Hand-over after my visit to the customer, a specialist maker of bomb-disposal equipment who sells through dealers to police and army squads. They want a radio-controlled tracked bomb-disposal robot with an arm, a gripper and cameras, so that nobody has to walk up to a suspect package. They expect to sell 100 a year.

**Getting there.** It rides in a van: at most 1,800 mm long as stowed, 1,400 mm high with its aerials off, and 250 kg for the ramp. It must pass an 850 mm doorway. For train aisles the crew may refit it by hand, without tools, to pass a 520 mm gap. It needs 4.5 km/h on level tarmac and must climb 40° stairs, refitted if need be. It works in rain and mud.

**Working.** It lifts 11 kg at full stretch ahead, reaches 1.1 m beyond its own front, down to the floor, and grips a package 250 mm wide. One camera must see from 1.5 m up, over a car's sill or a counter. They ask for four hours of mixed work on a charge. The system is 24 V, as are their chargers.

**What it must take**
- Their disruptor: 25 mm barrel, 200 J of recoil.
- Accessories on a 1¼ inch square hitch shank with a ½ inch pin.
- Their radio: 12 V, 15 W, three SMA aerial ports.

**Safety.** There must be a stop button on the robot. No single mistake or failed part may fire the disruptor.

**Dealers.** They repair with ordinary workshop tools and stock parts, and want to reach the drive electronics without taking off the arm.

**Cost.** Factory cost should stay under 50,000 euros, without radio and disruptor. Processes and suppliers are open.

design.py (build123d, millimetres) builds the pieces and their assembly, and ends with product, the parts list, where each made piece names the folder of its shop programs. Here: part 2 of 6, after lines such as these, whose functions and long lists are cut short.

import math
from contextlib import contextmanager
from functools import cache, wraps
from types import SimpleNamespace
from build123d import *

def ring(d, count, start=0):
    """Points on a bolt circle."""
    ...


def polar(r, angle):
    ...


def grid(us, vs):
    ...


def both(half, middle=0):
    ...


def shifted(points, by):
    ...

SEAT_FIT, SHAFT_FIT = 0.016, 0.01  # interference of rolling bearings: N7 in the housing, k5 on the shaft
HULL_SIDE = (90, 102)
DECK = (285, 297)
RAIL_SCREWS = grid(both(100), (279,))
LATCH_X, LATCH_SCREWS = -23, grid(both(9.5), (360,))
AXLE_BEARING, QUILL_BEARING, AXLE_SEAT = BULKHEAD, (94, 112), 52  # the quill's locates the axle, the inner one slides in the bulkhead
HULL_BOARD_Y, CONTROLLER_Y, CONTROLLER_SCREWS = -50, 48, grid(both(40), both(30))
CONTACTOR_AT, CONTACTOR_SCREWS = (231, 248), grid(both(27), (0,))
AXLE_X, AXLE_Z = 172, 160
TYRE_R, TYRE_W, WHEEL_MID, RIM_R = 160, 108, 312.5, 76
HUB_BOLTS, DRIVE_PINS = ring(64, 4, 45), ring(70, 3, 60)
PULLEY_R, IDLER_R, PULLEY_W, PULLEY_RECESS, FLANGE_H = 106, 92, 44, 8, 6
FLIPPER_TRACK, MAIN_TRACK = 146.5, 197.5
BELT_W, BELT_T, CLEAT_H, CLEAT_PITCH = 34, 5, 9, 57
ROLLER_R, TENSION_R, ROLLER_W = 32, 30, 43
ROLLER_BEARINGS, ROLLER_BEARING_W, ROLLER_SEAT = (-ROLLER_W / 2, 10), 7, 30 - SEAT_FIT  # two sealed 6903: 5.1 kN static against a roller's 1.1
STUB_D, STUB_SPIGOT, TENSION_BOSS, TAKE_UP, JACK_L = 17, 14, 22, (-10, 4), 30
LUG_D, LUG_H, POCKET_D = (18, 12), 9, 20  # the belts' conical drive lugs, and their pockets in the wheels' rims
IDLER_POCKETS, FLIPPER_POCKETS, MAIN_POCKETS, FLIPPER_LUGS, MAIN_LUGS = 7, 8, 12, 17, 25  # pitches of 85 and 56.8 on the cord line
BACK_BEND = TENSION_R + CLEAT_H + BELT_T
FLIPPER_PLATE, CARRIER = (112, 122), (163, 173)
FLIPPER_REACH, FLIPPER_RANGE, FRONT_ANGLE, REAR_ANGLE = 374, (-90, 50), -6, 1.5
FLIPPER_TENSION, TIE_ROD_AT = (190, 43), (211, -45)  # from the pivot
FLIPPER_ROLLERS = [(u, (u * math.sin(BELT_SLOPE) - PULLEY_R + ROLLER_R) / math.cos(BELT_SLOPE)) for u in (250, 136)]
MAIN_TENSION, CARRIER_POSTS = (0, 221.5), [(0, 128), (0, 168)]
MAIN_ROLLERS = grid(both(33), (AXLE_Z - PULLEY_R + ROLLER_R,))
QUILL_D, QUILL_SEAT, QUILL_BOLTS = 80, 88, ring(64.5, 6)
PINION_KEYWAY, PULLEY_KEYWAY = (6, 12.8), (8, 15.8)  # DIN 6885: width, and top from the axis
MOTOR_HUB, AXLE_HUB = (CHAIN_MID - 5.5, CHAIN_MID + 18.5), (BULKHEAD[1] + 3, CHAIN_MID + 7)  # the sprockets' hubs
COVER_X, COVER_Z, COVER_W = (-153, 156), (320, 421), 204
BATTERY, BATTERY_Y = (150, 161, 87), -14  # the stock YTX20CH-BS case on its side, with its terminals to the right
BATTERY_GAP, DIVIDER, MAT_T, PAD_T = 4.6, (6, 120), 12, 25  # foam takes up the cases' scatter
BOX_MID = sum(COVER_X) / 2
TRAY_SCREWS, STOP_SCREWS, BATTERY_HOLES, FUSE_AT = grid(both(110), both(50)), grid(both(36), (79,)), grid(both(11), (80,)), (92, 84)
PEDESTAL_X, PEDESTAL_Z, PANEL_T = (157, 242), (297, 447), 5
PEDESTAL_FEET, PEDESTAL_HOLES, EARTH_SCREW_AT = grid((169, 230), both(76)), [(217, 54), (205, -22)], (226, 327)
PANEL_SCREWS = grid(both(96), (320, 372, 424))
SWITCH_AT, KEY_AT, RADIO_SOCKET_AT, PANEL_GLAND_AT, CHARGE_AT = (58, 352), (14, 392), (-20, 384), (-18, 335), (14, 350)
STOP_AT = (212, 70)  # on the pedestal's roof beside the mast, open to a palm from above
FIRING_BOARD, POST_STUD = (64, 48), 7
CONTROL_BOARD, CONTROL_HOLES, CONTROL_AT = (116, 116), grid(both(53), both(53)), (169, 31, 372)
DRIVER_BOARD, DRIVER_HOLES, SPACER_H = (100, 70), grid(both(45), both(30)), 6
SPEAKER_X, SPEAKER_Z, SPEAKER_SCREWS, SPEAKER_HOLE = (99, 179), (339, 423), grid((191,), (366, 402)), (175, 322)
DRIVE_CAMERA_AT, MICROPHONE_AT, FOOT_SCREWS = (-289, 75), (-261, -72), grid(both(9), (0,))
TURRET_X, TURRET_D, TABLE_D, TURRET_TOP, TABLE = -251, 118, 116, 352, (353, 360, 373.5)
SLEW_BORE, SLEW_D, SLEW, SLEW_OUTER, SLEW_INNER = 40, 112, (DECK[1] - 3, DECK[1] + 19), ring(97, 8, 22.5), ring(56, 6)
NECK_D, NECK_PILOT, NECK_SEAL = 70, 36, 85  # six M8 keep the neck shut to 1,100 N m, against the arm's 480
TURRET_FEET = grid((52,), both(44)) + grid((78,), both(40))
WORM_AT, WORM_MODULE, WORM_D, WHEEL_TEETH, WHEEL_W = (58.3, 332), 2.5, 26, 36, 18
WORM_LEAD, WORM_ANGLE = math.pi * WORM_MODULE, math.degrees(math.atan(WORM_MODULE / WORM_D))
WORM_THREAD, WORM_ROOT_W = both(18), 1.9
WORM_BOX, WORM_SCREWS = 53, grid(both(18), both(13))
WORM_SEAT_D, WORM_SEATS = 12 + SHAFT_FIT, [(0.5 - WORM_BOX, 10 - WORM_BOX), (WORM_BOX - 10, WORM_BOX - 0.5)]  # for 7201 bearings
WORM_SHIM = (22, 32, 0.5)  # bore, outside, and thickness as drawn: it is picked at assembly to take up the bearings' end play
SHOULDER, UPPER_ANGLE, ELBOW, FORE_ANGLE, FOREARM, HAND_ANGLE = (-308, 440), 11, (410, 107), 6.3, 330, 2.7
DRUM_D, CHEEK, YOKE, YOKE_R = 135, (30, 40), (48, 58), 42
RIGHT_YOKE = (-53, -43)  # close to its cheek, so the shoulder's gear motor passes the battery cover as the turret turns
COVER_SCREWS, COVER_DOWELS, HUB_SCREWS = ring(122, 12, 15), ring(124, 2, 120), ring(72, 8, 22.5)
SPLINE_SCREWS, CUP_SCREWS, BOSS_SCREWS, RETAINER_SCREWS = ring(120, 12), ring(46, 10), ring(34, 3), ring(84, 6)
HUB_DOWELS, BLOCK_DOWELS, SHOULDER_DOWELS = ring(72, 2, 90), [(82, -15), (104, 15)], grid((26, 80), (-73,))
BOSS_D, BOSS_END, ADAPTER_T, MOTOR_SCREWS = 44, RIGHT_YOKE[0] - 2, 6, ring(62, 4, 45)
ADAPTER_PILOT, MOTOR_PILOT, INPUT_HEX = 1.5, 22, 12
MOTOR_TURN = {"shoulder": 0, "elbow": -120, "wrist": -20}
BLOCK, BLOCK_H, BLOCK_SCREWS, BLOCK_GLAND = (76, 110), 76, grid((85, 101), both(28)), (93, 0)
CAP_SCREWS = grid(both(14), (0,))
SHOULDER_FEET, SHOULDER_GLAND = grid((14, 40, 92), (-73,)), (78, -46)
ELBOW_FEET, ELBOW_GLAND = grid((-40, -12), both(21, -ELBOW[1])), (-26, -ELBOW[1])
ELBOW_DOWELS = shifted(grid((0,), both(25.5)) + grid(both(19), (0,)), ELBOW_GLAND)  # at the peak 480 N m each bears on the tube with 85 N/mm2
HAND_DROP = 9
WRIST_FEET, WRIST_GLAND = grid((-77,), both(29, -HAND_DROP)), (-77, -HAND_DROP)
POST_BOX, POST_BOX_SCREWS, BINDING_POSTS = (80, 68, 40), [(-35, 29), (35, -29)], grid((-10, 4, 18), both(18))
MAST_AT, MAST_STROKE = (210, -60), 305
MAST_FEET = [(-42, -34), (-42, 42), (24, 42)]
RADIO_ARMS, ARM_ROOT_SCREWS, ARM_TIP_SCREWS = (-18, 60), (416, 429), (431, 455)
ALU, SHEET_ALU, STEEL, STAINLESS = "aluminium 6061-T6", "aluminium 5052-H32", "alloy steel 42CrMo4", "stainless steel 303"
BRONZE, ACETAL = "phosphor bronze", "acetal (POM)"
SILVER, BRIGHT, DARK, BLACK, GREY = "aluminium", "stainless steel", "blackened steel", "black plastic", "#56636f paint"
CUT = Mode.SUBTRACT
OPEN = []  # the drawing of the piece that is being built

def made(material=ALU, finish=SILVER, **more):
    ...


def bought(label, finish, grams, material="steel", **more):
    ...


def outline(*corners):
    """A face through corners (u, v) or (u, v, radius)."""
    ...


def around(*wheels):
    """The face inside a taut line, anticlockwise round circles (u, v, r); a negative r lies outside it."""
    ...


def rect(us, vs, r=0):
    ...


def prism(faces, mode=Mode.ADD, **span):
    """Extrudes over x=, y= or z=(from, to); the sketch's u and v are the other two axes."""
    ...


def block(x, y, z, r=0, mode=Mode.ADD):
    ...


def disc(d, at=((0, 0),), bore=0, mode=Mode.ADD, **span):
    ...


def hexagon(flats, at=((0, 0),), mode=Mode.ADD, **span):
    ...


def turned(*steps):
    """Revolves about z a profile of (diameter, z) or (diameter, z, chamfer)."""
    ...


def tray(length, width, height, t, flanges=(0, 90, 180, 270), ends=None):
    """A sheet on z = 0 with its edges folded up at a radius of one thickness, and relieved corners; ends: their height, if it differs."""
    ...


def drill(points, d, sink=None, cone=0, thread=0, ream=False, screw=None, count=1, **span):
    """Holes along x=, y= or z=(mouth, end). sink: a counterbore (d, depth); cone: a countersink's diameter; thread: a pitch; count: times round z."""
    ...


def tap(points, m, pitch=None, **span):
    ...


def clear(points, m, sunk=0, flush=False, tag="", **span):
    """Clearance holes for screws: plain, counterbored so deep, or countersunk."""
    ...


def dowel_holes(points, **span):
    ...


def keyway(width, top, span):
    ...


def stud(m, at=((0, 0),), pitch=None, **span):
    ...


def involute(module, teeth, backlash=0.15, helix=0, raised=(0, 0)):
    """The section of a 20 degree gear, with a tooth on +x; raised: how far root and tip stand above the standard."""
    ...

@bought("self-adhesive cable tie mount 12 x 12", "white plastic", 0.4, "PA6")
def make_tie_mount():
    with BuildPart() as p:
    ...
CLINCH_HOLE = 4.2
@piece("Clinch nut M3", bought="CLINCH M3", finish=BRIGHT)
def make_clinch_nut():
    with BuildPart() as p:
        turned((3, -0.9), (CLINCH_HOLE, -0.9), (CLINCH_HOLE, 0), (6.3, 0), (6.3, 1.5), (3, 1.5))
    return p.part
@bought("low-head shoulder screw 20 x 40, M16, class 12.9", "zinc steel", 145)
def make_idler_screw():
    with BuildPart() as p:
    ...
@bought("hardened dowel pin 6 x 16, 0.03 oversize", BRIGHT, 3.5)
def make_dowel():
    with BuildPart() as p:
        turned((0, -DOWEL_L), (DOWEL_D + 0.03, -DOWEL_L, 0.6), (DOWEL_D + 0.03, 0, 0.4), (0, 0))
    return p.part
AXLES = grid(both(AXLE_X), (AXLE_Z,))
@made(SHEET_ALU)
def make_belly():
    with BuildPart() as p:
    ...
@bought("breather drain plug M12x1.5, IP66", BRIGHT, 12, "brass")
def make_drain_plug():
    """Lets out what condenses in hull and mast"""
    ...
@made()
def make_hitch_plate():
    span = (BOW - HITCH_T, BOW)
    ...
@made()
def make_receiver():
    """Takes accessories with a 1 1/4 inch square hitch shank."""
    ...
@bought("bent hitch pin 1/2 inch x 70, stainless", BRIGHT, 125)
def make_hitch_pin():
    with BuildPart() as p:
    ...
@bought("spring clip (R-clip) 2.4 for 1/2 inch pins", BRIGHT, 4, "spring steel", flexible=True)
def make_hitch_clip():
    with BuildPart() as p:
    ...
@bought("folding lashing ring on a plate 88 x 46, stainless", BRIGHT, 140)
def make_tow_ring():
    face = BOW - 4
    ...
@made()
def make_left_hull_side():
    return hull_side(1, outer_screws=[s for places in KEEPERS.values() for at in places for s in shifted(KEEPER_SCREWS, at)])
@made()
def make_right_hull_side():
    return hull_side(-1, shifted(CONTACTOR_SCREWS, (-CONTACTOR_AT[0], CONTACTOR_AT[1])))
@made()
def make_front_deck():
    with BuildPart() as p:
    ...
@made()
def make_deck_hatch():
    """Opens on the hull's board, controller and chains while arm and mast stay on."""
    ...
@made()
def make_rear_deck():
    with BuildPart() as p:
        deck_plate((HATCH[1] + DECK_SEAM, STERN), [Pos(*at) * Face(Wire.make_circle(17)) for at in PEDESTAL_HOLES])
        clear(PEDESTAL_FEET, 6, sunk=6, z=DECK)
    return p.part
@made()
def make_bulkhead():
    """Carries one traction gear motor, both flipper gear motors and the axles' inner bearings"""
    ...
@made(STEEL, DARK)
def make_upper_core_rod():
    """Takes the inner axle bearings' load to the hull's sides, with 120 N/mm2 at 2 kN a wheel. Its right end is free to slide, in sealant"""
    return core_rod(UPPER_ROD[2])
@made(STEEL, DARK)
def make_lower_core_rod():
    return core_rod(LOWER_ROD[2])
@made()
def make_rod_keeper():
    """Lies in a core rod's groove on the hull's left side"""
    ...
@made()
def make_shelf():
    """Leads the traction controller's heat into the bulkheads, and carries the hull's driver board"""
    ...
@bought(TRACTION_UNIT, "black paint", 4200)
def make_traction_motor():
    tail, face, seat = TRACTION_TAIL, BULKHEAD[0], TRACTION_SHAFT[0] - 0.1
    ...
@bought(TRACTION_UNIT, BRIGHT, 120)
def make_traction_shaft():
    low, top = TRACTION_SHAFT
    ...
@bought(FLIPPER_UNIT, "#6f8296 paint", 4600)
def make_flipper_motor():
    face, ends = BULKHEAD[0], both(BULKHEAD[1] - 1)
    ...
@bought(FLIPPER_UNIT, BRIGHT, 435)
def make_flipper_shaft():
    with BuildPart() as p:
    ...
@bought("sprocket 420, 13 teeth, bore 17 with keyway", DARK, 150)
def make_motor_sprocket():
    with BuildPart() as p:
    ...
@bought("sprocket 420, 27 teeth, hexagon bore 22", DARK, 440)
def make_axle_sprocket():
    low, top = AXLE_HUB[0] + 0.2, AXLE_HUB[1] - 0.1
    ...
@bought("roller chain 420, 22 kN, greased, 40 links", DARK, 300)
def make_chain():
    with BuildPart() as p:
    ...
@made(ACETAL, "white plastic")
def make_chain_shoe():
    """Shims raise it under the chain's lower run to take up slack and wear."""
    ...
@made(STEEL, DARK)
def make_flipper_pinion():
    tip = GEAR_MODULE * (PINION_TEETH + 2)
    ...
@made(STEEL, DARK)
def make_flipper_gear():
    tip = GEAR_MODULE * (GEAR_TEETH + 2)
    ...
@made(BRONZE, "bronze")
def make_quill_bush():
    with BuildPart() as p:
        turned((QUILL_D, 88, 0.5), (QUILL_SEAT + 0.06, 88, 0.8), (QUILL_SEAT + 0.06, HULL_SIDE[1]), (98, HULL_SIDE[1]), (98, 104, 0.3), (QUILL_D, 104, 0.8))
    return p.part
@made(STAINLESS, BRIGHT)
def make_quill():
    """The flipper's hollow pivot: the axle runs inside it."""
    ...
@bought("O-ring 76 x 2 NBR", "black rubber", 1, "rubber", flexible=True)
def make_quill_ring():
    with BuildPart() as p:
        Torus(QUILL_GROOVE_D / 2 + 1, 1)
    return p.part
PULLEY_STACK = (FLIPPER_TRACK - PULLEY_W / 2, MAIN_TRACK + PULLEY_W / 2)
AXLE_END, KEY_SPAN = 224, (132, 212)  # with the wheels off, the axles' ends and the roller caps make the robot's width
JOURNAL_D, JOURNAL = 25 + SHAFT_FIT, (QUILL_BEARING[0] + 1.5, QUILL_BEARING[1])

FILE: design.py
@made(STEEL, DARK)
def make_axle():
    (clip, inner), (stop, collar), (first, last) = AXLE_BEARING, QUILL_BEARING, PULLEY_STACK
    small, large = 19.98, JOURNAL_D  # the small end slides into its bearing, with retaining compound
    with BuildPart() as p:
        turned((0, clip - 5), (small, clip - 5, 0.8), (small, clip - 1.3), (19, clip - 1.3), (19, clip), (small, clip), (small, inner), (24.9, inner),
               (24.9, stop - 1.3), (23.9, stop - 1.3), (23.9, stop), (24.9, stop), (24.9, JOURNAL[0] - 1), (large, JOURNAL[0]), (large, collar), (30, collar, 0.8), (30, first, 0.5),
               (24.97, first), (24.97, last), (23.9, last), (23.9, last + 1.3), (24.97, last + 1.3), (24.97, AXLE_END, 0.8), (0, AXLE_END))
        prism(Face(Wire.make_circle(20), [outline(*ring(22 / math.cos(math.pi / 6), 6)).outer_wire()]), CUT, z=(inner, AXLE_HUB[1]))
        prism(around((0, KEY_SPAN[0], 4), (0, KEY_SPAN[1], 4)), CUT, x=(8.5, 13))  # keyseat DIN 6885, 8 x 7
        tap([(0, 0)], 12, z=(AXLE_END, AXLE_END - 24))
    return p.part


@bought("parallel key DIN 6885 A 8x7x88", "steel", 38)
def make_axle_key():
    with BuildPart() as p:
        prism(around((0, KEY_SPAN[0], 3.99), (0, KEY_SPAN[1], 3.99)), x=(8.5, 15.5))
    return p.part


# ---------------------------------------------------------------- tracks and wheels
def tread(r):
    """The rim of a track wheel, between two flanges."""
    half = [(2 * (r + FLANGE_H), PULLEY_W / 2, 0.8), (2 * (r + FLANGE_H), 18), (2 * r, 18)]
    return [(d, -z, *c) for d, z, *c in half] + half[::-1]


def pockets(r, count):
    """They take the belt's drive lugs; each opens into a window that lets the mud out."""
    prism([Rot(0, 0, 360 * k / count) * rect((r - 28, r - 10), both(11), 5.5) for k in range(count)], CUT, z=both(PULLEY_W / 2))
    drill([(0, 0)], POCKET_D, count=count, x=(r, r - 14))


def pulley(count):
    face = PULLEY_W / 2
    with BuildPart() as p:
        turned((25, -face, 0.6), *tread(PULLEY_R), (25, face, 0.6))
        for side in (1, -1):
            disc(2 * PULLEY_R - 16, bore=44, mode=CUT, z=(side * face, side * (face - PULLEY_RECESS)))
        pockets(PULLEY_R, count)
        if count == MAIN_POCKETS:
            drill(DRIVE_PINS, 10.2, cone=13, z=both(face - PULLEY_RECESS)[::-1])
        keyway(*PULLEY_KEYWAY, both(face))
    return p.part


@made()
def make_track_pulley():
    return pulley(MAIN_POCKETS)


@made()
def make_flipper_pulley():
    return pulley(FLIPPER_POCKETS)


@made()
def make_pulley_spacer():
    a, b = FLIPPER_TRACK + PULLEY_W / 2, MAIN_TRACK - PULLEY_W / 2
    with BuildPart() as p:
        turned((25, a, 0.6), (44, a, 0.5), (44, b, 0.5), (25, b, 0.6))
        keyway(*PULLEY_KEYWAY, (a, b))
    return p.part


IDLER_BEARINGS, IDLER_SEAT = (-19.5, 3.5), 42 - SEAT_FIT  # two 6004 bearings


@made(finish="#8f99a8 anodised aluminium")
def make_idler():
    face, seat, (inner, outer) = PULLEY_W / 2, IDLER_SEAT, IDLER_BEARINGS
    with BuildPart() as p:
        turned((seat, -face, 0.5), *tread(IDLER_R), (seat, face, 0.5), (seat, outer), (36, outer), (36, inner + 12), (seat, inner + 12))
        for side in (1, -1):
            disc(2 * IDLER_R - 16, bore=54, mode=CUT, z=(side * face, side * (face - 3)))
        pockets(IDLER_R, IDLER_POCKETS)
    return p.part


def hub_cap(d, seat, deep, high):
    with BuildPart() as p:
        turned((round(seat) - 6, -deep), (seat + 0.08, -deep, 0.5), (seat + 0.08, 0), (d, 0), (d, high, 1.5), (0, high), (0, high - 2), (round(seat) - 6, high - 2))
    return p.part


@made(finish="#c9c4b8 anodised aluminium")
def make_idler_cap():
    return hub_cap(50, IDLER_SEAT, 5, 8)


@made(finish="#c9c4b8 anodised aluminium")
def make_roller_cap():
    return hub_cap(36, ROLLER_SEAT, 3, AXLE_END - MAIN_TRACK - ROLLER_W / 2)


def roller_bore():
    """A bearing seat from each face."""
    (inner, outer), seat, half = ROLLER_BEARINGS, ROLLER_SEAT, ROLLER_W / 2
    return [(seat, half, 0.5), (seat, outer), (27, outer), (27, inner + ROLLER_BEARING_W), (seat, inner + ROLLER_BEARING_W), (seat, -half, 0.5)]


@made()
def make_track_roller():
    d, half, groove = 2 * ROLLER_R, ROLLER_W / 2, POCKET_D / 2
    with BuildPart() as p:
        turned((d, -half, 1), (d, -groove), (d - 22, -groove), (d - 22, groove), (d, groove), (d, half, 1), *roller_bore())
    return p.part


@made()
def make_tension_roller():
    d, half = 2 * BACK_BEND, ROLLER_W / 2
    with BuildPart() as p:
        turned((d, -half, 0.8), (d, -18), (2 * TENSION_R, -18), (2 * TENSION_R, 18), (d, 18), (d, half, 0.8), *roller_bore())
    return p.part


ROLLER_MID = FLIPPER_TRACK - FLIPPER_PLATE[1]  # from the plate's face
STUB_SHOULDER, STUB_CLIP = ROLLER_MID + ROLLER_BEARINGS[0], ROLLER_MID + ROLLER_BEARINGS[1] + ROLLER_BEARING_W + 0.2


@made(STEEL, "zinc steel")
def make_roller_stub():
    """A bolt from behind the plate clamps its flange, which takes the roller's bending"""
    d, spigot = STUB_D - 0.01, STUB_SPIGOT - 0.05
    with BuildPart() as p:
        turned((0, -9), (spigot, -9, 0.5), (spigot, 0), (28, 0), (28, 2), (21, 2), (21, STUB_SHOULDER), (d, STUB_SHOULDER), (d, STUB_CLIP), (16.2, STUB_CLIP), (16.2, STUB_CLIP + 1.1),
               (d, STUB_CLIP + 1.1), (d, STUB_CLIP + 3.5, 0.5), (0, STUB_CLIP + 3.5))
        tap([(0, 0)], 10, z=(-9, 11))
    return p.part


@bought("hexagon bolt M10x20, class 10.9, with captive washer 28 x 2", "zinc steel", 32)
def make_stub_bolt():
    with BuildPart() as p:
        disc(28, z=(0, 2))
        hexagon(16, z=(2, 8.4))
        stud(10, z=(0, -18))
    return p.part


def tension_slot(at, span):
    """A jack screw from the plate's edge pushes the tension roller down it."""
    (u, v), r = at, STUB_SPIGOT / 2 + 0.15
    prism(around((u, v + TAKE_UP[0], r), (u, v + TAKE_UP[1], r)), CUT, z=span)
    tap([(u, sum(span) / 2)], 6, y=(v + TENSION_BOSS, v + TAKE_UP[1] + r - 1))


@made()
def make_flipper_plate():
    span, tip = both((FLIPPER_PLATE[1] - FLIPPER_PLATE[0]) / 2), (FLIPPER_REACH, 0)
    with BuildPart() as p:
        prism(around((0, 0, 56), (*FLIPPER_ROLLERS[1], 18), (*FLIPPER_ROLLERS[0], 18), (*tip, 36), (FLIPPER_TENSION[0] + 62, 76, -40), (*FLIPPER_TENSION, TENSION_BOSS)), z=span)
        tension_slot(FLIPPER_TENSION, span)
        drill([(0, 0)], 42, ream=True, z=span[::-1])
        drill(QUILL_BOLTS + [TIE_ROD_AT], 8.5, z=span[::-1])
        drill(FLIPPER_ROLLERS, STUB_SPIGOT, ream=True, z=span[::-1])
        tap([tip], 16, z=span[::-1])
    return p.part


@made(STAINLESS, BRIGHT)
def make_tie_rod():
    end = FLIPPER_PLATE[0]
    with BuildPart() as p:
        disc(16, z=both(end))
        for side in (1, -1):
            tap([(0, 0)], 8, z=(side * end, side * (end - 17)))
    return p.part


@made()
def make_roller_carrier():
    with BuildPart() as p:
        prism(around((*MAIN_ROLLERS[0], 15), (*MAIN_ROLLERS[1], 15), (*MAIN_TENSION, TENSION_BOSS)), z=CARRIER)
        tension_slot(MAIN_TENSION, CARRIER)
        clear(CARRIER_POSTS, 8, flush=True, z=CARRIER[::-1])
        drill(MAIN_ROLLERS, STUB_SPIGOT, ream=True, z=CARRIER[::-1])
    return p.part


@made()
def make_carrier_post():
    with BuildPart() as p:
        turned((9, HULL_SIDE[1]), (30, HULL_SIDE[1], 0.5), (30, CARRIER[0], 0.5), (9, CARRIER[0]))
    return p.part


CORD_R = PULLEY_R + BELT_T / 2
FLIPPER_WHEELS = [(0, 0, PULLEY_R), (FLIPPER_REACH, 0, IDLER_R), (*FLIPPER_TENSION, -BACK_BEND)]
MAIN_WHEELS = [(*AXLES[0], PULLEY_R), (*AXLES[1], PULLEY_R), (*MAIN_TENSION, -BACK_BEND)]
AXLE_TURN = {"front": 0, "rear": -FRONT_ANGLE - math.degrees(2 * AXLE_X / CORD_R) % (360 / MAIN_POCKETS) - REAR_ANGLE}  # against the flipper, in mesh with the main belt


def belt_line(wheels, out):
    return around(*[(u, v, r + out) for u, v, r in wheels]).outer_wire()


def belt_places(wheels, count, start):
    """Even steps along the cords, from that angle on the first wheel. Each lies on the belt's inner face, with y inward."""
    cords = belt_line(wheels, BELT_T / 2)
    first = cords.param_at_point(Vector(wheels[0][:2]) + Vector(polar(CORD_R, start)))
    steps = [(first + k / count) % 1 for k in range(count)]
    return [Location(Plane(cords.position_at(t), x_dir=cords.tangent_at(t), z_dir=(0, 0, 1))) * Pos(0, BELT_T / 2) for t in steps]


def track(wheels, lugs, start):
    """An endless belt with cleats outside and drive lugs inside. Four lugs in mesh pass a side's 760 N on stairs at 0.75 N/mm2."""
    inside, top = belt_line(wheels, 0), -BELT_T - CLEAT_H
    root, tip = (d / 2 for d in LUG_D)
    lug = Solid.revolve(outline((0, -2), (root, -2), (root, 0), (tip, LUG_H), (0, LUG_H)), 360, Axis.Y)
    cleats = belt_places(wheels, round(inside.length / CLEAT_PITCH), start)
    with BuildPart() as p:
        prism(Face(belt_line(wheels, BELT_T), [inside]), z=both(BELT_W / 2))
        prism([at * outline((-11, top), (11, top), (14, -3), (-14, -3)) for at in cleats], z=both(BELT_W / 2))
        add([at * lug for at in belt_places(wheels, lugs, start)])
    return p.part


@bought("endless corded track belt 34 x 1445 pitch length, cleated, 17 drive lugs, front", "black rubber", 640, "rubber")
def make_flipper_track():
    return track(FLIPPER_WHEELS, FLIPPER_LUGS, 180 + AXLE_TURN["front"])


@bought("endless corded track belt 34 x 1445 pitch length, cleated, 17 drive lugs, rear", "black rubber", 640, "rubber")
def make_rear_flipper_track():
    return track(FLIPPER_WHEELS, FLIPPER_LUGS, 180 + AXLE_TURN["rear"])


@bought("endless corded track belt 34 x 1420 pitch length, cleated, 25 drive lugs", "black rubber", 640, "rubber")
def make_main_track():
    return track(MAIN_WHEELS, MAIN_LUGS, 180 - FRONT_ANGLE)


HUB_SPAN = (PULLEY_STACK[1] - PULLEY_RECESS, WHEEL_MID - 2.5)
HUB_END = HUB_SPAN[1] + 6
SKEWER_D, SKEWER_THREAD, HUB_BORE = 12, (AXLE_END + 3, AXLE_END - 18), 13  # the cam lever's rod screws into the axle's end


@made()
def make_wheel_hub():
    """Centred on the track pulley's boss, and clamped against the floor round it; three pins take the torque"""
    a, b = HUB_SPAN
    with BuildPart() as p:
        turned((44.1, a, 0.8), (90, a, 0.8), (90, a + 16), (60, a + 16), (60, b - 14), (84, b - 14), (84, b, 0.8), (29.9, b),
               (29.9, HUB_END, 0.8), (HUB_BORE, HUB_END, 1), (HUB_BORE, AXLE_END + 2, 1), (44.1, AXLE_END + 2))
        drill(DRIVE_PINS, 10, ream=True, z=(a, a + 16))
        tap(HUB_BOLTS, 8, z=(b, b - 14))
    return p.part


WHEEL_UNIT = "pneumatic wheel 4.10-6, knobbly tyre on a white split steel rim"
LEVER_UNIT = "quick-release cam lever with red grip, on a stainless rod 12 x 110 with thread M12, 8 kN"


@bought("hardened bullet-nose locating pin 10 x 30, knurled shank 0.09 oversize", BRIGHT, 17)
def make_drive_pin():
    with BuildPart() as p:
        turned((0, 0), (6, 0), (10, 4), (10, 14), (10.09, 14), (10.09, 30, 0.5), (0, 30))
    return p.part


@bought(WHEEL_UNIT, "black rubber", 2500, "rubber")
def make_tyre():
    side, knobs = TYRE_W / 2, 30
    wall = [(RIM_R, 38), (RIM_R + 9, 38), (112, side + 2, 30), (TYRE_R - 9, side - 5, 16)]
    air = [(RIM_R, 30), (RIM_R + 12, 30), (114, side - 7, 22), (TYRE_R - 17, side - 12, 10)]
    mirrored = lambda half: half + [(r, -z, *c) for r, z, *c in half[::-1]]
    shoulder = [(146, 33), (TYRE_R - 1, 33), (TYRE_R - 4, side - 3), (141, side), (136, side - 6)]
    rows = [(0, rect((148, TYRE_R), both(9))), (0.5, rect((148, TYRE_R), (12, 30))), (0.5, rect((148, TYRE_R), (-30, -12))),
            (0, outline(*shoulder)), (0, outline(*[(r, -z) for r, z in shoulder]))]
    with BuildPart() as p:
        revolve(Plane.XZ * outline(*mirrored(wall), *mirrored(air)[::-1]), Axis.Z)
        add([Rot(0, 0, (k + lag) * 360 / knobs) * Solid.revolve(Plane.XZ * face, 7, Axis.Z) for lag, face in rows for k in range(knobs)])
    return p.part


@bought(WHEEL_UNIT, "white paint", 1500)
def make_rim():
    d = 2 * RIM_R
    half = [(30, 2.5), (d - 26, 2.5), (d - 16, 9), (d - 12, 34), (d + 2, 42), (d + 16, 43, 1.5), (d + 16, 38), (d, 38)]
    with BuildPart() as p:
        turned(*half, *[(a, -z, *c) for a, z, *c in half[::-1]])
        hexagon(11, ring(104, 5, 18), z=both(7.5))
        disc(7, [(0, 20)], x=(-72, -42))  # valve stem
        clear(HUB_BOLTS, 8, z=(2.5, -2.5))
    return p.part


@bought(LEVER_UNIT, BRIGHT, 195)
def make_release_lever():
    with BuildPart() as p:
        disc(30, z=(0, 5))
        prism(around((0, 15, 11), (26, 20, 4)), y=both(7))
        block((26, 40), both(8), (0, 30), mode=CUT)
        disc(8, [(0, 20)], x=(24, 52))
        disc(7, [(0, 15)], y=both(10))
        root, tip = (z - HUB_END for z in SKEWER_THREAD)
        disc(SKEWER_D, z=(0, root))
        stud(SKEWER_D, z=(root, tip))
    return p.part


@bought(LEVER_UNIT, "#b3202c plastic", 8, "PVC")
def make_release_grip():
    with BuildPart() as p:
        prism(rect(both(9), both(7, 20), 5), x=(26, 60))
        disc(8, [(0, 20)], mode=CUT, x=(26, 52))
    return p.part


# ---------------------------------------------------------------- battery box
COVER_L, BOX_SHEET, TRAY_W, TRAY_H = COVER_X[1] - COVER_X[0], 2, COVER_W - 5, 30
BATTERY_Z = DECK[1] + BOX_SHEET + MAT_T
BATTERY_POSTS = grid(both(54), (76,))


@made(SHEET_ALU)
def make_battery_tray():
    with BuildPart() as p:
        tray(COVER_L, TRAY_W, TRAY_H, BOX_SHEET, ends=COVER_Z[0] - DECK[1])  # the cover goes over its sides and stands on its ends
        disc(17, BATTERY_HOLES, mode=CUT, z=(0, BOX_SHEET))
        clear(TRAY_SCREWS, 5, z=(BOX_SHEET, 0))
        drill(STOP_SCREWS, 5.5, z=(BOX_SHEET, 0))
    return p.part


@made(ACETAL, BLACK)
def make_battery_stop():
    """Keeps the batteries off their leads, and the leads off the deck's edge"""
    span = (BOX_SHEET + MAT_T + 8, BOX_SHEET)
    with BuildPart() as p:
        block(both(45), (BATTERY_Y + BATTERY[1] / 2 + 0.3, 94), span, 3)
        drill(BATTERY_HOLES, 14, z=span)
        clear(STOP_SCREWS, 5, sunk=6, z=span)
    return p.part


@made(SHEET_ALU)
def make_battery_cover():
    with BuildPart() as p:
        tray(COVER_L, COVER_W, COVER_Z[1] - COVER_Z[0], BOX_SHEET)
        for side in (1, -1):
            drill([(LATCH_X - BOX_MID + x, COVER_Z[1] - z) for x, z in LATCH_SCREWS], CLINCH_HOLE, y=(side * COVER_W / 2, side * (COVER_W / 2 - BOX_SHEET)))
    return p.part


@made("rubber EPDM", "black rubber")
def make_battery_mat():
    """Lies under the batteries"""
    with BuildPart() as p:
        block(both(BATTERY[0] - 3), both(BATTERY[1] / 2 - 3, BATTERY_Y), (0, MAT_T), 5)
        disc(14, TRAY_SCREWS, mode=CUT, z=(0, MAT_T))
        block(both(DIVIDER[0] / 2 + 2), both(DIVIDER[1] / 2 + 2, BATTERY_Y), (0, MAT_T), 2, CUT)  # the divider stands through it
    return p.part


@made("foam", "black rubber")
def make_battery_pad():
    """The latched cover squeezes it by 4 mm onto the batteries"""
    with BuildPart() as p:
        block(both(140), both(65), (0, PAD_T), 5)
    return p.part


@made("foam", "black rubber")
def make_battery_divider():
    """Squeezed between the batteries, it presses them against the tray's ends; each may be 2 mm longer than its nominal size"""
    with BuildPart() as p:
        prism(rect(both(DIVIDER[1] / 2), (-MAT_T, BATTERY[2] - 7), 3), x=both(DIVIDER[0] / 2))
    return p.part


@made("foam", "black rubber")
def make_battery_buffer():
    """Lines the tray's left rim, and presses the batteries against their stop"""
    rim = BOX_SHEET - TRAY_W / 2
    with BuildPart() as p:
        prism(rect(both(140), (BOX_SHEET + MAT_T + 1, TRAY_H), 2), y=(rim, rim + 4))
    return p.part


@bought("sealed AGM battery YTX20CH-BS, 12 V 18 Ah, 270 A, 150 x 87 x 161, factory-filled, terminals M6", "dark grey plastic", 6200, "ABS")
def make_battery():
    with BuildPart() as p:
        prism(rect(both(BATTERY[0] / 2), (0, BATTERY[2]), 3), y=both(BATTERY[1] / 2))
        disc(14, BATTERY_POSTS, y=(0, BATTERY[1] / 2 + 5))
    return p.part


@made()
def make_latch_rail():
    left, right = both(22, LATCH_X)
    with BuildPart() as p:
        prism(outline((-115, 273, 3), (115, 273, 3), (115, 297, 3), (right + 4, 297, 4), (right, 316, 4), (left, 316, 4), (left - 4, 297, 4), (-115, 297, 3)), z=both(2.5))
        block(both(8, LATCH_X), (300, 308), both(2.5), 1, CUT)
        drill(RAIL_SCREWS, 4.5, z=(2.5, -2.5))
    return p.part


@bought("over-centre draw latch, 66 mm, stainless", BRIGHT, 45)
def make_draw_latch():
    with BuildPart() as p:
        block(both(13), (338, 371), (0, 4), 3)
        block(both(6), (338, 369), (4, 6))
        prism(outline((304, 0), (308, 0), (308, 6), (366, 6), (369, 13, 2), (335, 14, 8), (304, 9, 2)), x=both(6))
        disc(6, [(342, 9)], x=both(11))
        clear(LATCH_SCREWS, 3, z=(4, 0))
    return p.part


# ---------------------------------------------------------------- pedestal and electrics
PANEL_X = (PEDESTAL_X[1], PEDESTAL_X[1] + PANEL_T)


@made()
def make_pedestal():
    """Houses the control board and carries the mast."""
    (front, back), (low, top) = PEDESTAL_X, PEDESTAL_Z
    bosses = shifted(CONTROL_HOLES, CONTROL_AT[1:])
    with BuildPart() as p:
        prism(rect(both(HULL_SIDE[1]), PEDESTAL_Z, 2), x=PEDESTAL_X)
        prism(rect(both(91), (low + 10, top - 10), 11), CUT, x=(CONTROL_AT[0] - SPACER_H, back))
        block(both(25, MAST_AT[0]), both(25, MAST_AT[1]), (top - 14, top), 4.5, CUT)
        disc(34, PEDESTAL_HOLES, mode=CUT, z=(low, low + 10))
        tap(bosses, 3, x=(front, CONTROL_AT[0] - SPACER_H))
        tap(PANEL_SCREWS, 5, x=(back, back - 12))
        tap(PEDESTAL_FEET, 6, z=(low, low + 10))
        tap(shifted(MAST_FEET, MAST_AT), 6, z=(top, top - 12))
        tap([STOP_AT], 16, 1.5, z=(top, top - 10))
        tap([EARTH_SCREW_AT], 8, y=(-HULL_SIDE[1], -91))
        tap(SPEAKER_SCREWS, 5, y=(-HULL_SIDE[1], -91))
        tap([SPEAKER_HOLE], 12, 1.5, y=(-HULL_SIDE[1], -90))
    return p.part


@made()
def make_rear_panel():
    with BuildPart() as p:
        prism(rect(both(HULL_SIDE[1]), (PEDESTAL_Z[0] + 0.5, PEDESTAL_Z[1]), 2), x=PANEL_X)
        disc(40, [SWITCH_AT], mode=CUT, x=PANEL_X)
        clear(PANEL_SCREWS, 5, x=PANEL_X[::-1])
        clear(grid(RADIO_ARMS, ARM_ROOT_SCREWS), 6, x=PANEL_X)
        tap(shifted(ring(58, 2, 45), SWITCH_AT), 4, x=PANEL_X[::-1])
        tap([KEY_AT, RADIO_SOCKET_AT, CHARGE_AT], 16, 1.5, x=PANEL_X[::-1])
        tap([PANEL_GLAND_AT], 12, 1.5, x=PANEL_X[::-1])
    return p.part


def bare_board(size, holes):
    with BuildPart() as p:
        block(both(size[0] / 2), both(size[1] / 2), (0, 1.6))
        drill(holes, 3.2, screw=(3, ""), z=(1.6, 0))
    return p.part


@made("FR4", "green plastic")
def make_control_board():
    return bare_board(CONTROL_BOARD, CONTROL_HOLES)


@made("FR4", "green plastic")
def make_driver_board():
    return bare_board(DRIVER_BOARD, DRIVER_HOLES)


@made("FR4", "green plastic")
def make_firing_board():
    """Soldered onto the binding posts, which it keeps shorted and isolated until it is armed and fired"""
    with BuildPart() as p:
        block(both(FIRING_BOARD[0] / 2), both(FIRING_BOARD[1] / 2), (0, 1.6))
        drill(BINDING_POSTS, 2.2, z=(1.6, 0))
    return p.part


@bought("two-channel brushless motor controller 24 V, 2 x 50 A, 80 A peak, with a torque-off input that also feeds its brake outputs", "black paint", 130, "aluminium")
def make_traction_controller():
    with BuildPart() as p:
        block(both(45), both(35), (0, 4), 3)
        block(both(34), both(35), (4, 24))
        clear(CONTROLLER_SCREWS, 3, z=(4, 0))
    return p.part


@bought("sealed DC contactor 150 A, coil 24 V 4 W, with a bypass diode for braking current and fused taps 5 A and 10 A", BLACK, 190, "PA6")
def make_contactor():
    with BuildPart() as p:
        prism(around((-27, 0, 7), (27, 0, 7)), z=(0, 4))
        block(both(20), both(16), (0, 46), 6)
        clear(CONTACTOR_SCREWS, 4, z=(4, 0))
    return p.part


@bought("MIDI fuse 125 A 32 V in a self-adhesive holder", BLACK, 45, "PA6")
def make_main_fuse():
    with BuildPart() as p:
        block(both(28), both(10), (0, 22), 3)
    return p.part


@bought("battery main switch 48 V 200 A, surface mount, with a 10 A fused terminal on its battery side", "#8e2a22 plastic", 160, "PA6")
def make_main_switch():
    with BuildPart() as p:
        block(both(26), both(26), (0, 20), 5)
        disc(38, z=(-8, 28))
        block(both(18), both(5), (28, 42), 3)
        clear(ring(58, 2, 45), 4, z=(20, 0))
    return p.part


@bought("sealed emergency stop button 16 mm, head 40, 1 NC, 24 V 3 A", "#b3202c plastic", 30, "PA6")
def make_stop_button():
    with BuildPart() as p:
        turned((0, 0), (22, 0), (22, 10), (14, 10), (14, 16), (40, 16), (40, 27, 4), (0, 27))
        stud(16, pitch=1.5, z=(0, -14))
    return p.part


@bought("sealed key switch 16 mm, 1 NO, 24 V 3 A, key free only when off", BRIGHT, 30, "brass")
def make_arming_switch():
    with BuildPart() as p:
        turned((0, 0), (21, 0), (21, 3, 1), (15, 3), (15, 12, 1), (0, 12))
        block(both(1), both(4), (4, 12), mode=CUT)
        stud(16, pitch=1.5, z=(0, -14))
    return p.part


@bought("panel socket M12, 8 pins, thread M16x1.5", BRIGHT, 25, "brass")
def make_panel_socket():
    with BuildPart() as p:
        hexagon(19, z=(0, 4))
        disc(15, z=(4, 12))
        stud(16, pitch=1.5, z=(0, -9))
        tap([(0, 0)], 12, 1, z=(12, 3))
    return p.part


@bought("charging socket 24 V 8 A with 10 A fuse and cap, thread M16x1.5", BLACK, 30, "PA6")
def make_charging_socket():
    with BuildPart() as p:
        hexagon(19, z=(0, 4))
        disc(18, z=(4, 20))
        stud(16, pitch=1.5, z=(0, -9))
    return p.part


@bought("angled plug M12, 8 pins", BLACK, 16, "PA6")
def make_radio_plug():
    with BuildPart() as p:
        turned((0, 12), (16, 12), (16, 22), (15, 22), (15, 40, 2), (0, 40))
        disc(12, [(0, 32)], y=(0, -22))
        stud(12, pitch=1, z=(12, 4))
    return p.part


@bought("weatherproof loudspeaker 8 ohm 5 W on its bracket", BLACK, 450, "ABS")
def make_speaker():
    wall = -HULL_SIDE[1]
    with BuildPart() as p:
        prism(rect((wall - 66, wall - 6), SPEAKER_Z, 14), x=SPEAKER_X)
        chamfer(p.faces().sort_by(Axis.X)[-1].edges(), 8)
        prism([rect((wall - 56, wall - 16), both(2, z)) for z in range(353, 410, 8)], CUT, x=(SPEAKER_X[0], SPEAKER_X[0] + 2))
        prism(rect(both(20, SPEAKER_X[1]), (356, 412), 5), y=(wall - 7, wall))
        clear(SPEAKER_SCREWS, 5, y=(wall - 7, wall))
    return p.part


MICROPHONE_UNIT = "weatherproof microphone with preamplifier, foot and foam windscreen"

@bought(MICROPHONE_UNIT, SILVER, 110, "aluminium")
def make_microphone():
    with BuildPart() as p:
        block(both(14), both(8), (0, 18), 2)
        disc(22, [(0, 25)], x=(-40, 16))
        tap(FOOT_SCREWS, 4, z=(0, 9))
    return p.part


@bought(MICROPHONE_UNIT, "#7a5546 plastic", 4, "foam")
def make_windscreen():
    with BuildPart() as p:
        with Locations((-44, 0, 25)):
            Sphere(24.5)
        disc(22, [(0, 25)], mode=CUT, x=(-40, 0))
    return p.part


@bought("sealed driving camera 24 V 2 W, composite video", SILVER, 160, "aluminium")
def make_drive_camera():
    with BuildPart() as p:
        prism(rect(both(15), (0, 42), 3), x=both(20))
        disc(24, [(0, 24)], bore=14, mode=CUT, x=(-20, -16))
        tap(FOOT_SCREWS, 4, z=(0, 9))
    return p.part


# ---------------------------------------------------------------- turret
SLEW_UNIT, SLEW_TOP = "crossed roller bearing 40x112x22, sealed, with mounting holes, 1,300 N m static", SLEW[1]
TURRET_UNIT = "flat gear motor 24 V 90 W, 45:1, with spring brake and multi-turn absolute encoder"
WHEEL_SPAN = both(WHEEL_W / 2, WORM_AT[1])


@bought(SLEW_UNIT, BRIGHT, 860)
def make_slew_ring_outer():
    with BuildPart() as p:
        disc(SLEW_D - 0.03, bore=76.1, z=SLEW)
        tap(SLEW_OUTER, 6, z=SLEW)
    return p.part


@bought(SLEW_UNIT, BRIGHT, 490)
def make_slew_ring_inner():
    with BuildPart() as p:
        disc(76, bore=SLEW_BORE, z=SLEW)
        clear(SLEW_INNER, 8, z=SLEW)
    return p.part


@bought("throated worm wheel, module 2.5, 36 teeth, for a one-start 26 mm worm, spun-cast CuSn12Ni, bore 36 H7 with six bolt holes", "bronze", 820, BRONZE)
def make_worm_wheel():
    """It wraps the worm, so the flanks touch along lines: 380 N/mm2 at the rated 165 N m, of the 520 that the bronze bears"""
    def section(z):
        away = lambda r: r - math.sqrt(r * r - z * z)  # how far the worm falls back at this height
        m, r = WORM_MODULE, WORM_D / 2
        teeth = involute(m, WHEEL_TEETH, 0.15 - 2 * math.tan(math.radians(20)) * away(r + m), WORM_ANGLE, (0.42 + 0.8 * away(r + m), min(away(r - m), m / 2)))
        return (Pos(0, 0, WORM_AT[1] + z) * Rot(0, 0, math.degrees(z / r / WHEEL_TEETH)) * teeth).outer_wire()

    with BuildPart() as p:
        add(Solid.make_loft([section(k * WHEEL_W / 4) for k in range(-2, 3)], ruled=True))
        disc(NECK_PILOT, mode=CUT, z=WHEEL_SPAN)
        clear(SLEW_INNER, 8, z=WHEEL_SPAN[::-1])
    return p.part


@made(STEEL, DARK)
def make_wheel_seat():
    """Centres the worm wheel on the slew ring, and is faced to bring its throat level with the worm"""
    low, top, ring_pilot, wheel_pilot = SLEW_TOP, WHEEL_SPAN[0], SLEW_BORE - 0.06, NECK_PILOT - 0.03
    with BuildPart() as p:
        turned((24, low - 3, 1), (ring_pilot, low - 3, 0.5), (ring_pilot, low), (NECK_D, low, 0.5), (NECK_D, top, 0.5), (wheel_pilot, top), (wheel_pilot, top + 14, 0.5), (24, top + 14, 0.5))
        clear(SLEW_INNER, 8, z=(top, low))
    return p.part


@made(STEEL, "steel")
def make_worm():
    tip, root, (seat, last) = WORM_D + 2 * WORM_MODULE, WORM_D / 2 - 1.25 * WORM_MODULE, WORM_SEATS[1]
    half = [(WORM_SEAT_D, last, 0.5), (WORM_SEAT_D, seat), (17, seat, 0.5), (17, WORM_THREAD[1] + 3), (tip, WORM_THREAD[1])]
    mouth = WORM_ROOT_W / 2 + 6 * math.tan(math.radians(20))
    groove = Plane.XZ * outline((root, -WORM_ROOT_W / 2), (root + 6, -mouth), (root + 6, mouth), (root, WORM_ROOT_W / 2))
    one_turn = Solid.sweep(groove, Wire([Edge.make_helix(WORM_LEAD, WORM_LEAD, root)]), is_frenet=True)
    with BuildPart() as p:
        turned((0, -half[0][1]), *[(d, -z, *c) for d, z, *c in half], *half[::-1], (0, half[0][1]))
        block(both(7), both(2.25), (WORM_BOX - 8, WORM_BOX), mode=CUT)
        OPEN[-1].blank = Compound(list(solids()))
        for k in range(-4, 4):
            add(Pos(0, 0, k * WORM_LEAD) * one_turn, mode=CUT)
    return p.part


@made()
def make_turret_housing():
    shoulder = math.sqrt((TURRET_D / 2) ** 2 - WORM_BOX ** 2)
    with BuildPart() as p:
        disc(TURRET_D, z=(DECK[1], TURRET_TOP))
        block((0, 86), both(WORM_BOX), (DECK[1], TURRET_TOP), 3)
        fillet(p.edges().filter_by(Axis.Z).filter_by_position(Axis.X, *both(0.1, shoulder)), 12)
        disc(102, mode=CUT, z=(DECK[1], TURRET_TOP - 9))
        disc(NECK_SEAL - 7, mode=CUT, z=(DECK[1], TURRET_TOP))
        drill([(0, 0)], SLEW_D, z=(DECK[1], SLEW_TOP + 0.5))  # the slew ring centres the housing, and so the worm
        drill([(0, 0)], NECK_SEAL, ream=True, z=(TURRET_TOP, TURRET_TOP - 7))
        tap(TURRET_FEET, 6, z=(DECK[1], DECK[1] + 10))
        drill([WORM_AT], 32 - SEAT_FIT, ream=True, y=(WORM_BOX, -WORM_BOX))
        for side in (1, -1):
            tap(shifted(WORM_SCREWS, WORM_AT), 4, y=(side * WORM_BOX, side * (WORM_BOX - 8)))
    return p.part


@made()
def make_worm_cover():
    bore, d, t = WORM_SHIM
    with BuildPart() as p:
        block(both(24), both(19), (0, 5), 5)
        disc(bore, mode=CUT, z=(0, 1))
        disc(d + 0.3, mode=CUT, z=(0, t))
        clear(WORM_SCREWS, 4, z=(5, 0))
    return p.part


@bought(TURRET_UNIT, "#6b6d75 paint", 760)
def make_turret_motor():
    with BuildPart() as p:
        turned((22, 0), (56, 0), (56, 62, 2), (24, 62), (24, 66, 1), (0, 66), (0, 14), (10.1, 14), (10.1, 1), (22, 1))
        clear(WORM_SCREWS, 4, sunk=19, z=(62, 0))
    return p.part


@bought(TURRET_UNIT, BRIGHT, 11)
def make_turret_shaft():
    with BuildPart() as p:
        disc(10, z=(0, 13.9))
        block(both(4.4), both(2.23), (-7.5, 0))
    return p.part


@made()
def make_turret_table():
    (low, middle, top), wheel = TABLE, WHEEL_SPAN[1]
    shoulder = (SHOULDER[0] - TURRET_X, SHOULDER[1])
    with BuildPart() as p:
        turned((24, wheel - 3, 0.5), (NECK_PILOT - 0.06, wheel - 3, 0.5), (NECK_PILOT - 0.06, wheel), (NECK_D, wheel, 1), (NECK_D, low), (TABLE_D, low, 0.5), (TABLE_D, top), (24, top, 2))
        for span in ((CHEEK[0], 60), (-60, -CHEEK[0])):
            block(both(60), span, (middle, top), mode=CUT)
        block((-60, -44), both(60), (top - 1.5, top), mode=CUT)  # room for the drum
        tap(SLEW_INNER, 8, z=(wheel, wheel + 15))
        for side in (1, -1):
            tap(shifted(SHOULDER_FEET, shoulder), 6, y=(side * CHEEK[0], side * (CHEEK[0] - 10)))
            dowel_holes(shifted(SHOULDER_DOWELS, shoulder), y=(side * CHEEK[0], side * (CHEEK[0] - 8)))
    return p.part


# ---------------------------------------------------------------- pitch joint: shoulder, elbow and wrist share its pieces
REDUCER_UNIT = "strain wave gear component set, size 40, 160:1, 586 N m average, 841 N m peak, plated ring with two pilots"
RING_UNIT = "crossed roller bearing 60x76x8, sealed"
JOINT_UNIT = "right-angle worm gear motor 24 V 150 W, 12:1, hexagon hollow shaft, with brake and multi-turn absolute encoder"
SHOULDER_UNIT = JOINT_UNIT.replace("12:1", "16:1")
SPLINE, SPLINE_PILOT, WAVE, WAVE_BORE, RING, RING_D = (-22, -1), 110, (-22, 4), 14, (30, 38), 76
CHEEK_PILOT, CHEEK_RECESS, CUP_BORE = 114, CHEEK[0] + 2, 32
INPUT_BEARINGS, INPUT_END, WAVE_KEY = (BOSS_END + 5, -30), BOSS_END - 24, (-17, -1)  # two 6802 bearings
RIGHT_CHEEK = (-CHEEK[1], -CHEEK[0])


@made()
def make_joint_drum():
    """Its bore takes the circular spline's pilot, and its spigot centres the left cheek with the output bearing."""
    low, top, pilot = SPLINE[1], CHEEK[0], CHEEK_PILOT - 0.08
    with BuildPart() as p:
        turned((SPLINE_PILOT, low, 0.4), (DRUM_D, low, 0.5), (DRUM_D, top, 0.5), (pilot, top), (pilot, CHEEK_RECESS - 0.2, 0.3), (SPLINE_PILOT, CHEEK_RECESS - 0.2))
        tap(COVER_SCREWS, 4, z=(top, top - 8))
        dowel_holes(COVER_DOWELS, z=(top, top - 8))
        tap(SPLINE_SCREWS, 6, z=(low, low + 14))
    return p.part


@made()
def make_drum_cover():
    """Centred on the circular spline, it carries the input shaft's bearings; the right yoke plate turns on its boss."""
    (outer, inner), seat, back, face = INPUT_BEARINGS, 24 - SEAT_FIT, -CHEEK[0], SPLINE[0]
    with BuildPart() as p:
        turned((seat, BOSS_END, 0.5), (BOSS_D - 0.06, BOSS_END, 0.4), (BOSS_D - 0.06, back), (DRUM_D, back, 0.5), (DRUM_D, face, 0.5), (SPLINE_PILOT, face, 0.4),
               (SPLINE_PILOT, inner + 5), (seat, inner + 5, 0.4), (seat, inner), (21, inner), (21, outer + 5), (seat, outer + 5))
        clear(SPLINE_SCREWS, 6, z=(back, face))
        tap(BOSS_SCREWS, 4, z=(BOSS_END, BOSS_END + 9))
    return p.part


@made(STEEL, DARK)
def make_input_shaft():
    """Holds the wave generator against its collar; its hexagon floats in the gear motor's hollow shaft"""
    (clip, inner), seat, end = INPUT_BEARINGS, 15 + SHAFT_FIT, WAVE[1] - 0.3
    with BuildPart() as p:
        turned((0, INPUT_END), (13.6, INPUT_END, 1), (13.6, clip - 5), (seat, clip - 3), (seat, clip - 1.1), (14.3, clip - 1.1), (14.3, clip), (seat, clip), (seat, inner + 5),
               (17.5, inner + 5), (17.5, WAVE[0]), (WAVE_BORE - 0.02, WAVE[0]), (WAVE_BORE - 0.02, end, 0.5), (0, end))
        prism(Face(Wire.make_circle(10), [outline(*ring(INPUT_HEX / math.cos(math.pi / 6), 6)).outer_wire()]), CUT, z=(INPUT_END, INPUT_END + 23))
        prism(around((0, WAVE_KEY[0], 2.5), (0, WAVE_KEY[1], 2.5)), CUT, x=(4, 8))  # keyseat DIN 6885, 5 x 5
        tap([(0, 0)], 5, z=(end, end - 12))
    return p.part


@bought("parallel key DIN 6885 A 5x5x21", "steel", 4)
def make_wave_key():
    with BuildPart() as p:
        prism(around((0, WAVE_KEY[0], 2.49), (0, WAVE_KEY[1], 2.49)), x=(4, 9))
    return p.part


@made()
def make_bearing_retainer():
    """Clamps the output bearing's outer ring, which lies in its seat without interference"""
    low, top = CHEEK_RECESS - 5.1, CHEEK_RECESS - 0.1
    with BuildPart() as p:
        disc(94, bore=70, z=(low, top))
        disc(RING_D + 0.2, mode=CUT, z=(RING[0], top))
        clear(RETAINER_SCREWS, 3, flush=True, z=(low, top))
    return p.part


@bought(REDUCER_UNIT, BRIGHT, 950)
def make_circular_spline():
    with BuildPart() as p:
        disc(DRUM_D, bore=102.2, z=SPLINE)
        disc(SPLINE_PILOT - 0.02, bore=102.2, z=(SPLINE[0] - 2, SPLINE[1] + 2))
        clear(SPLINE_SCREWS, 6, z=SPLINE)
    return p.part


@bought(REDUCER_UNIT, "steel", 260)
def make_flexspline():
    with BuildPart() as p:
        turned((100, -23), (102, -23), (102, 25, 1), (64, 25), (64, RING[0]), (CUP_BORE, RING[0]), (CUP_BORE, 23), (64, 23), (64, 24), (100, 24, 0.6))
        clear(CUP_SCREWS, 8, z=(23, RING[0]))
    return p.part


@bought(REDUCER_UNIT, "steel", 490)
def make_wave_generator():
    low, top = WAVE
    with BuildPart() as p:
        turned((WAVE_BORE, low), (32, low), (32, -20), (99.8, -20, 0.5), (99.8, -4, 0.5), (32, -4), (32, top), (WAVE_BORE, top))
        block((0, 9.3), both(2.5), WAVE, mode=CUT)
    return p.part


@made(STEEL, "steel")
def make_output_hub():
    """The flexspline's boss clamps the bearing's inner ring against its shoulder."""
    (foot, shoulder), flange, pilot = RING, CHEEK[1] + 1, CUP_BORE - 0.02
    with BuildPart() as p:
        turned((0, foot - 3), (pilot, foot - 3, 0.5), (pilot, foot), (59.99, foot, 0.5), (59.99, shoulder), (65, shoulder), (65, flange),
               (2 * YOKE_R, flange, 0.5), (2 * YOKE_R, YOKE[0], 0.5), (15.96, YOKE[0]), (15.96, YOKE[0] + 3, 0.5), (0, YOKE[0] + 3))
        tap(CUP_SCREWS, 8, z=(foot, foot + 11))
        tap(HUB_SCREWS, 6, z=(YOKE[0], flange))
        dowel_holes(HUB_DOWELS, z=(YOKE[0], flange))
    return p.part


def cheek(leg, feet, left, port, dowels=()):
    span = CHEEK[::-1] if left else RIGHT_CHEEK
    with BuildPart() as p:
        disc(DRUM_D, z=span)
        prism(outline(*leg), z=span)
        if left:
            disc(70, mode=CUT, z=span)
            drill([(0, 0)], CHEEK_PILOT, z=(CHEEK[0], CHEEK_RECESS))
            drill([(0, 0)], RING_D, ream=True, z=(CHEEK_RECESS, RING[1]))
            tap(RETAINER_SCREWS, 3, z=(CHEEK_RECESS, CHEEK[1]))
            clear(COVER_SCREWS, 4, sunk=4.5, z=span)
            dowel_holes(COVER_DOWELS, z=span)
        else:
            drill([(0, 0)], BOSS_D, ream=True, z=span)
            clear(SPLINE_SCREWS, 6, sunk=6.5, tag="spline", z=span)
        clear(feet, 6, sunk=4, z=span)
        if dowels:
            dowel_holes(dowels, z=span)
        if port:
            tap([port[0]], port[1], 1.5, z=span)
    return p.part


SHOULDER_LEG = [(0, -33), (0, TABLE[1] - SHOULDER[1], 2), (105, TABLE[1] - SHOULDER[1], 2), (105, -33, 10)]
ELBOW_LEG = [(-52, -20), (-52, -ELBOW[1] - 35, 2), (2, -ELBOW[1] - 35, 3), (36, -20)]
WRIST_LEG = [(-30, 42 - HAND_DROP), (-87, 42 - HAND_DROP), (-87, -42 - HAND_DROP), (-30, -42 - HAND_DROP)]


@made()
def make_shoulder_left_cheek():
    return cheek(SHOULDER_LEG, SHOULDER_FEET, True, (SHOULDER_GLAND, 20), SHOULDER_DOWELS)


@made()
def make_shoulder_right_cheek():
    return cheek(SHOULDER_LEG, SHOULDER_FEET, False, (SHOULDER_GLAND, 12), SHOULDER_DOWELS)


@made()
def make_elbow_left_cheek():
    return cheek(ELBOW_LEG, ELBOW_FEET, True, (ELBOW_GLAND, 20), ELBOW_DOWELS)


@made()
def make_elbow_right_cheek():
    return cheek(ELBOW_LEG, ELBOW_FEET, False, None, ELBOW_DOWELS)


@made()
def make_wrist_left_cheek():
    return cheek(WRIST_LEG, WRIST_FEET, True, (WRIST_GLAND, 16))


@made()
def make_wrist_right_cheek():
    return cheek(WRIST_LEG, WRIST_FEET, False, None)


def yoke_blank(span):
    prism(around((0, 0, YOKE_R + 2), (BLOCK[1] - 2, 2 - BLOCK_H / 2, 2), (BLOCK[1] - 2, BLOCK_H / 2 - 2, 2)), z=span)


@made()
def make_left_yoke_plate():
    span = YOKE[::-1]
    with BuildPart() as p:
        yoke_blank(span)
        drill([(0, 0)], 16, ream=True, z=span)
        clear(HUB_SCREWS, 6, sunk=4.5, tag="hub", z=span)
        clear(BLOCK_SCREWS, 8, sunk=4, tag="block", z=span)
        dowel_holes(HUB_DOWELS + BLOCK_DOWELS, z=span)
        tap(CAP_SCREWS, 3, z=span)
        tap([BLOCK_GLAND], 20, 1.5, z=span)
    return p.part


@made()
def make_right_yoke_plate():
    with BuildPart() as p:
        yoke_blank(RIGHT_YOKE)
        drill([(0, 0)], 50, ream=True, z=RIGHT_YOKE)
        clear(BLOCK_SCREWS, 6, sunk=6, z=RIGHT_YOKE)
        tap(ring(62, 4, 45 + MOTOR_TURN["wrist"]), 4, z=RIGHT_YOKE)
    return p.part


@made(BRONZE, "bronze")
def make_yoke_bush():
    outer, inner, thrust = RIGHT_YOKE[0] + 2.2, RIGHT_YOKE[1], RIGHT_CHEEK[0] - 0.4
    with BuildPart() as p:
        turned((BOSS_D, outer, 0.5), (50.05, outer, 0.5), (50.05, inner), (56, inner), (56, thrust, 0.5), (BOSS_D, thrust, 0.8))
    return p.part


def motor_plate(on_boss):
    """Centres the gear motor's pilot on the drum cover's boss, or in the yoke plate's bore."""
    with BuildPart() as p:
        block(both(28), both(28), (-ADAPTER_T, 0), 4)
        if on_boss:
            drill([(0, 0)], BOSS_D, ream=True, z=(0, -ADAPTER_PILOT))
            drill([(0, 0)], MOTOR_PILOT, ream=True, z=(-ADAPTER_PILOT, -ADAPTER_T))
            clear(BOSS_SCREWS, 4, flush=True, z=(-ADAPTER_T, -ADAPTER_PILOT))
            tap(MOTOR_SCREWS, 4, z=(-ADAPTER_T, 0))
        else:
            disc(49.96, z=(0, 2))
            disc(BOSS_D + 2, mode=CUT, z=(-2.5, 2))
            drill([(0, 0)], MOTOR_PILOT, ream=True, z=(-2.5, -ADAPTER_T))
            drill(MOTOR_SCREWS, 4.5, z=(-ADAPTER_T, 0))
    return p.part


@made()
def make_motor_adapter():
    return motor_plate(True)


@made()
def make_motor_spacer():
    return motor_plate(False)


JOINT_CAN, JOINT_CAN_END = (17, -24), 128
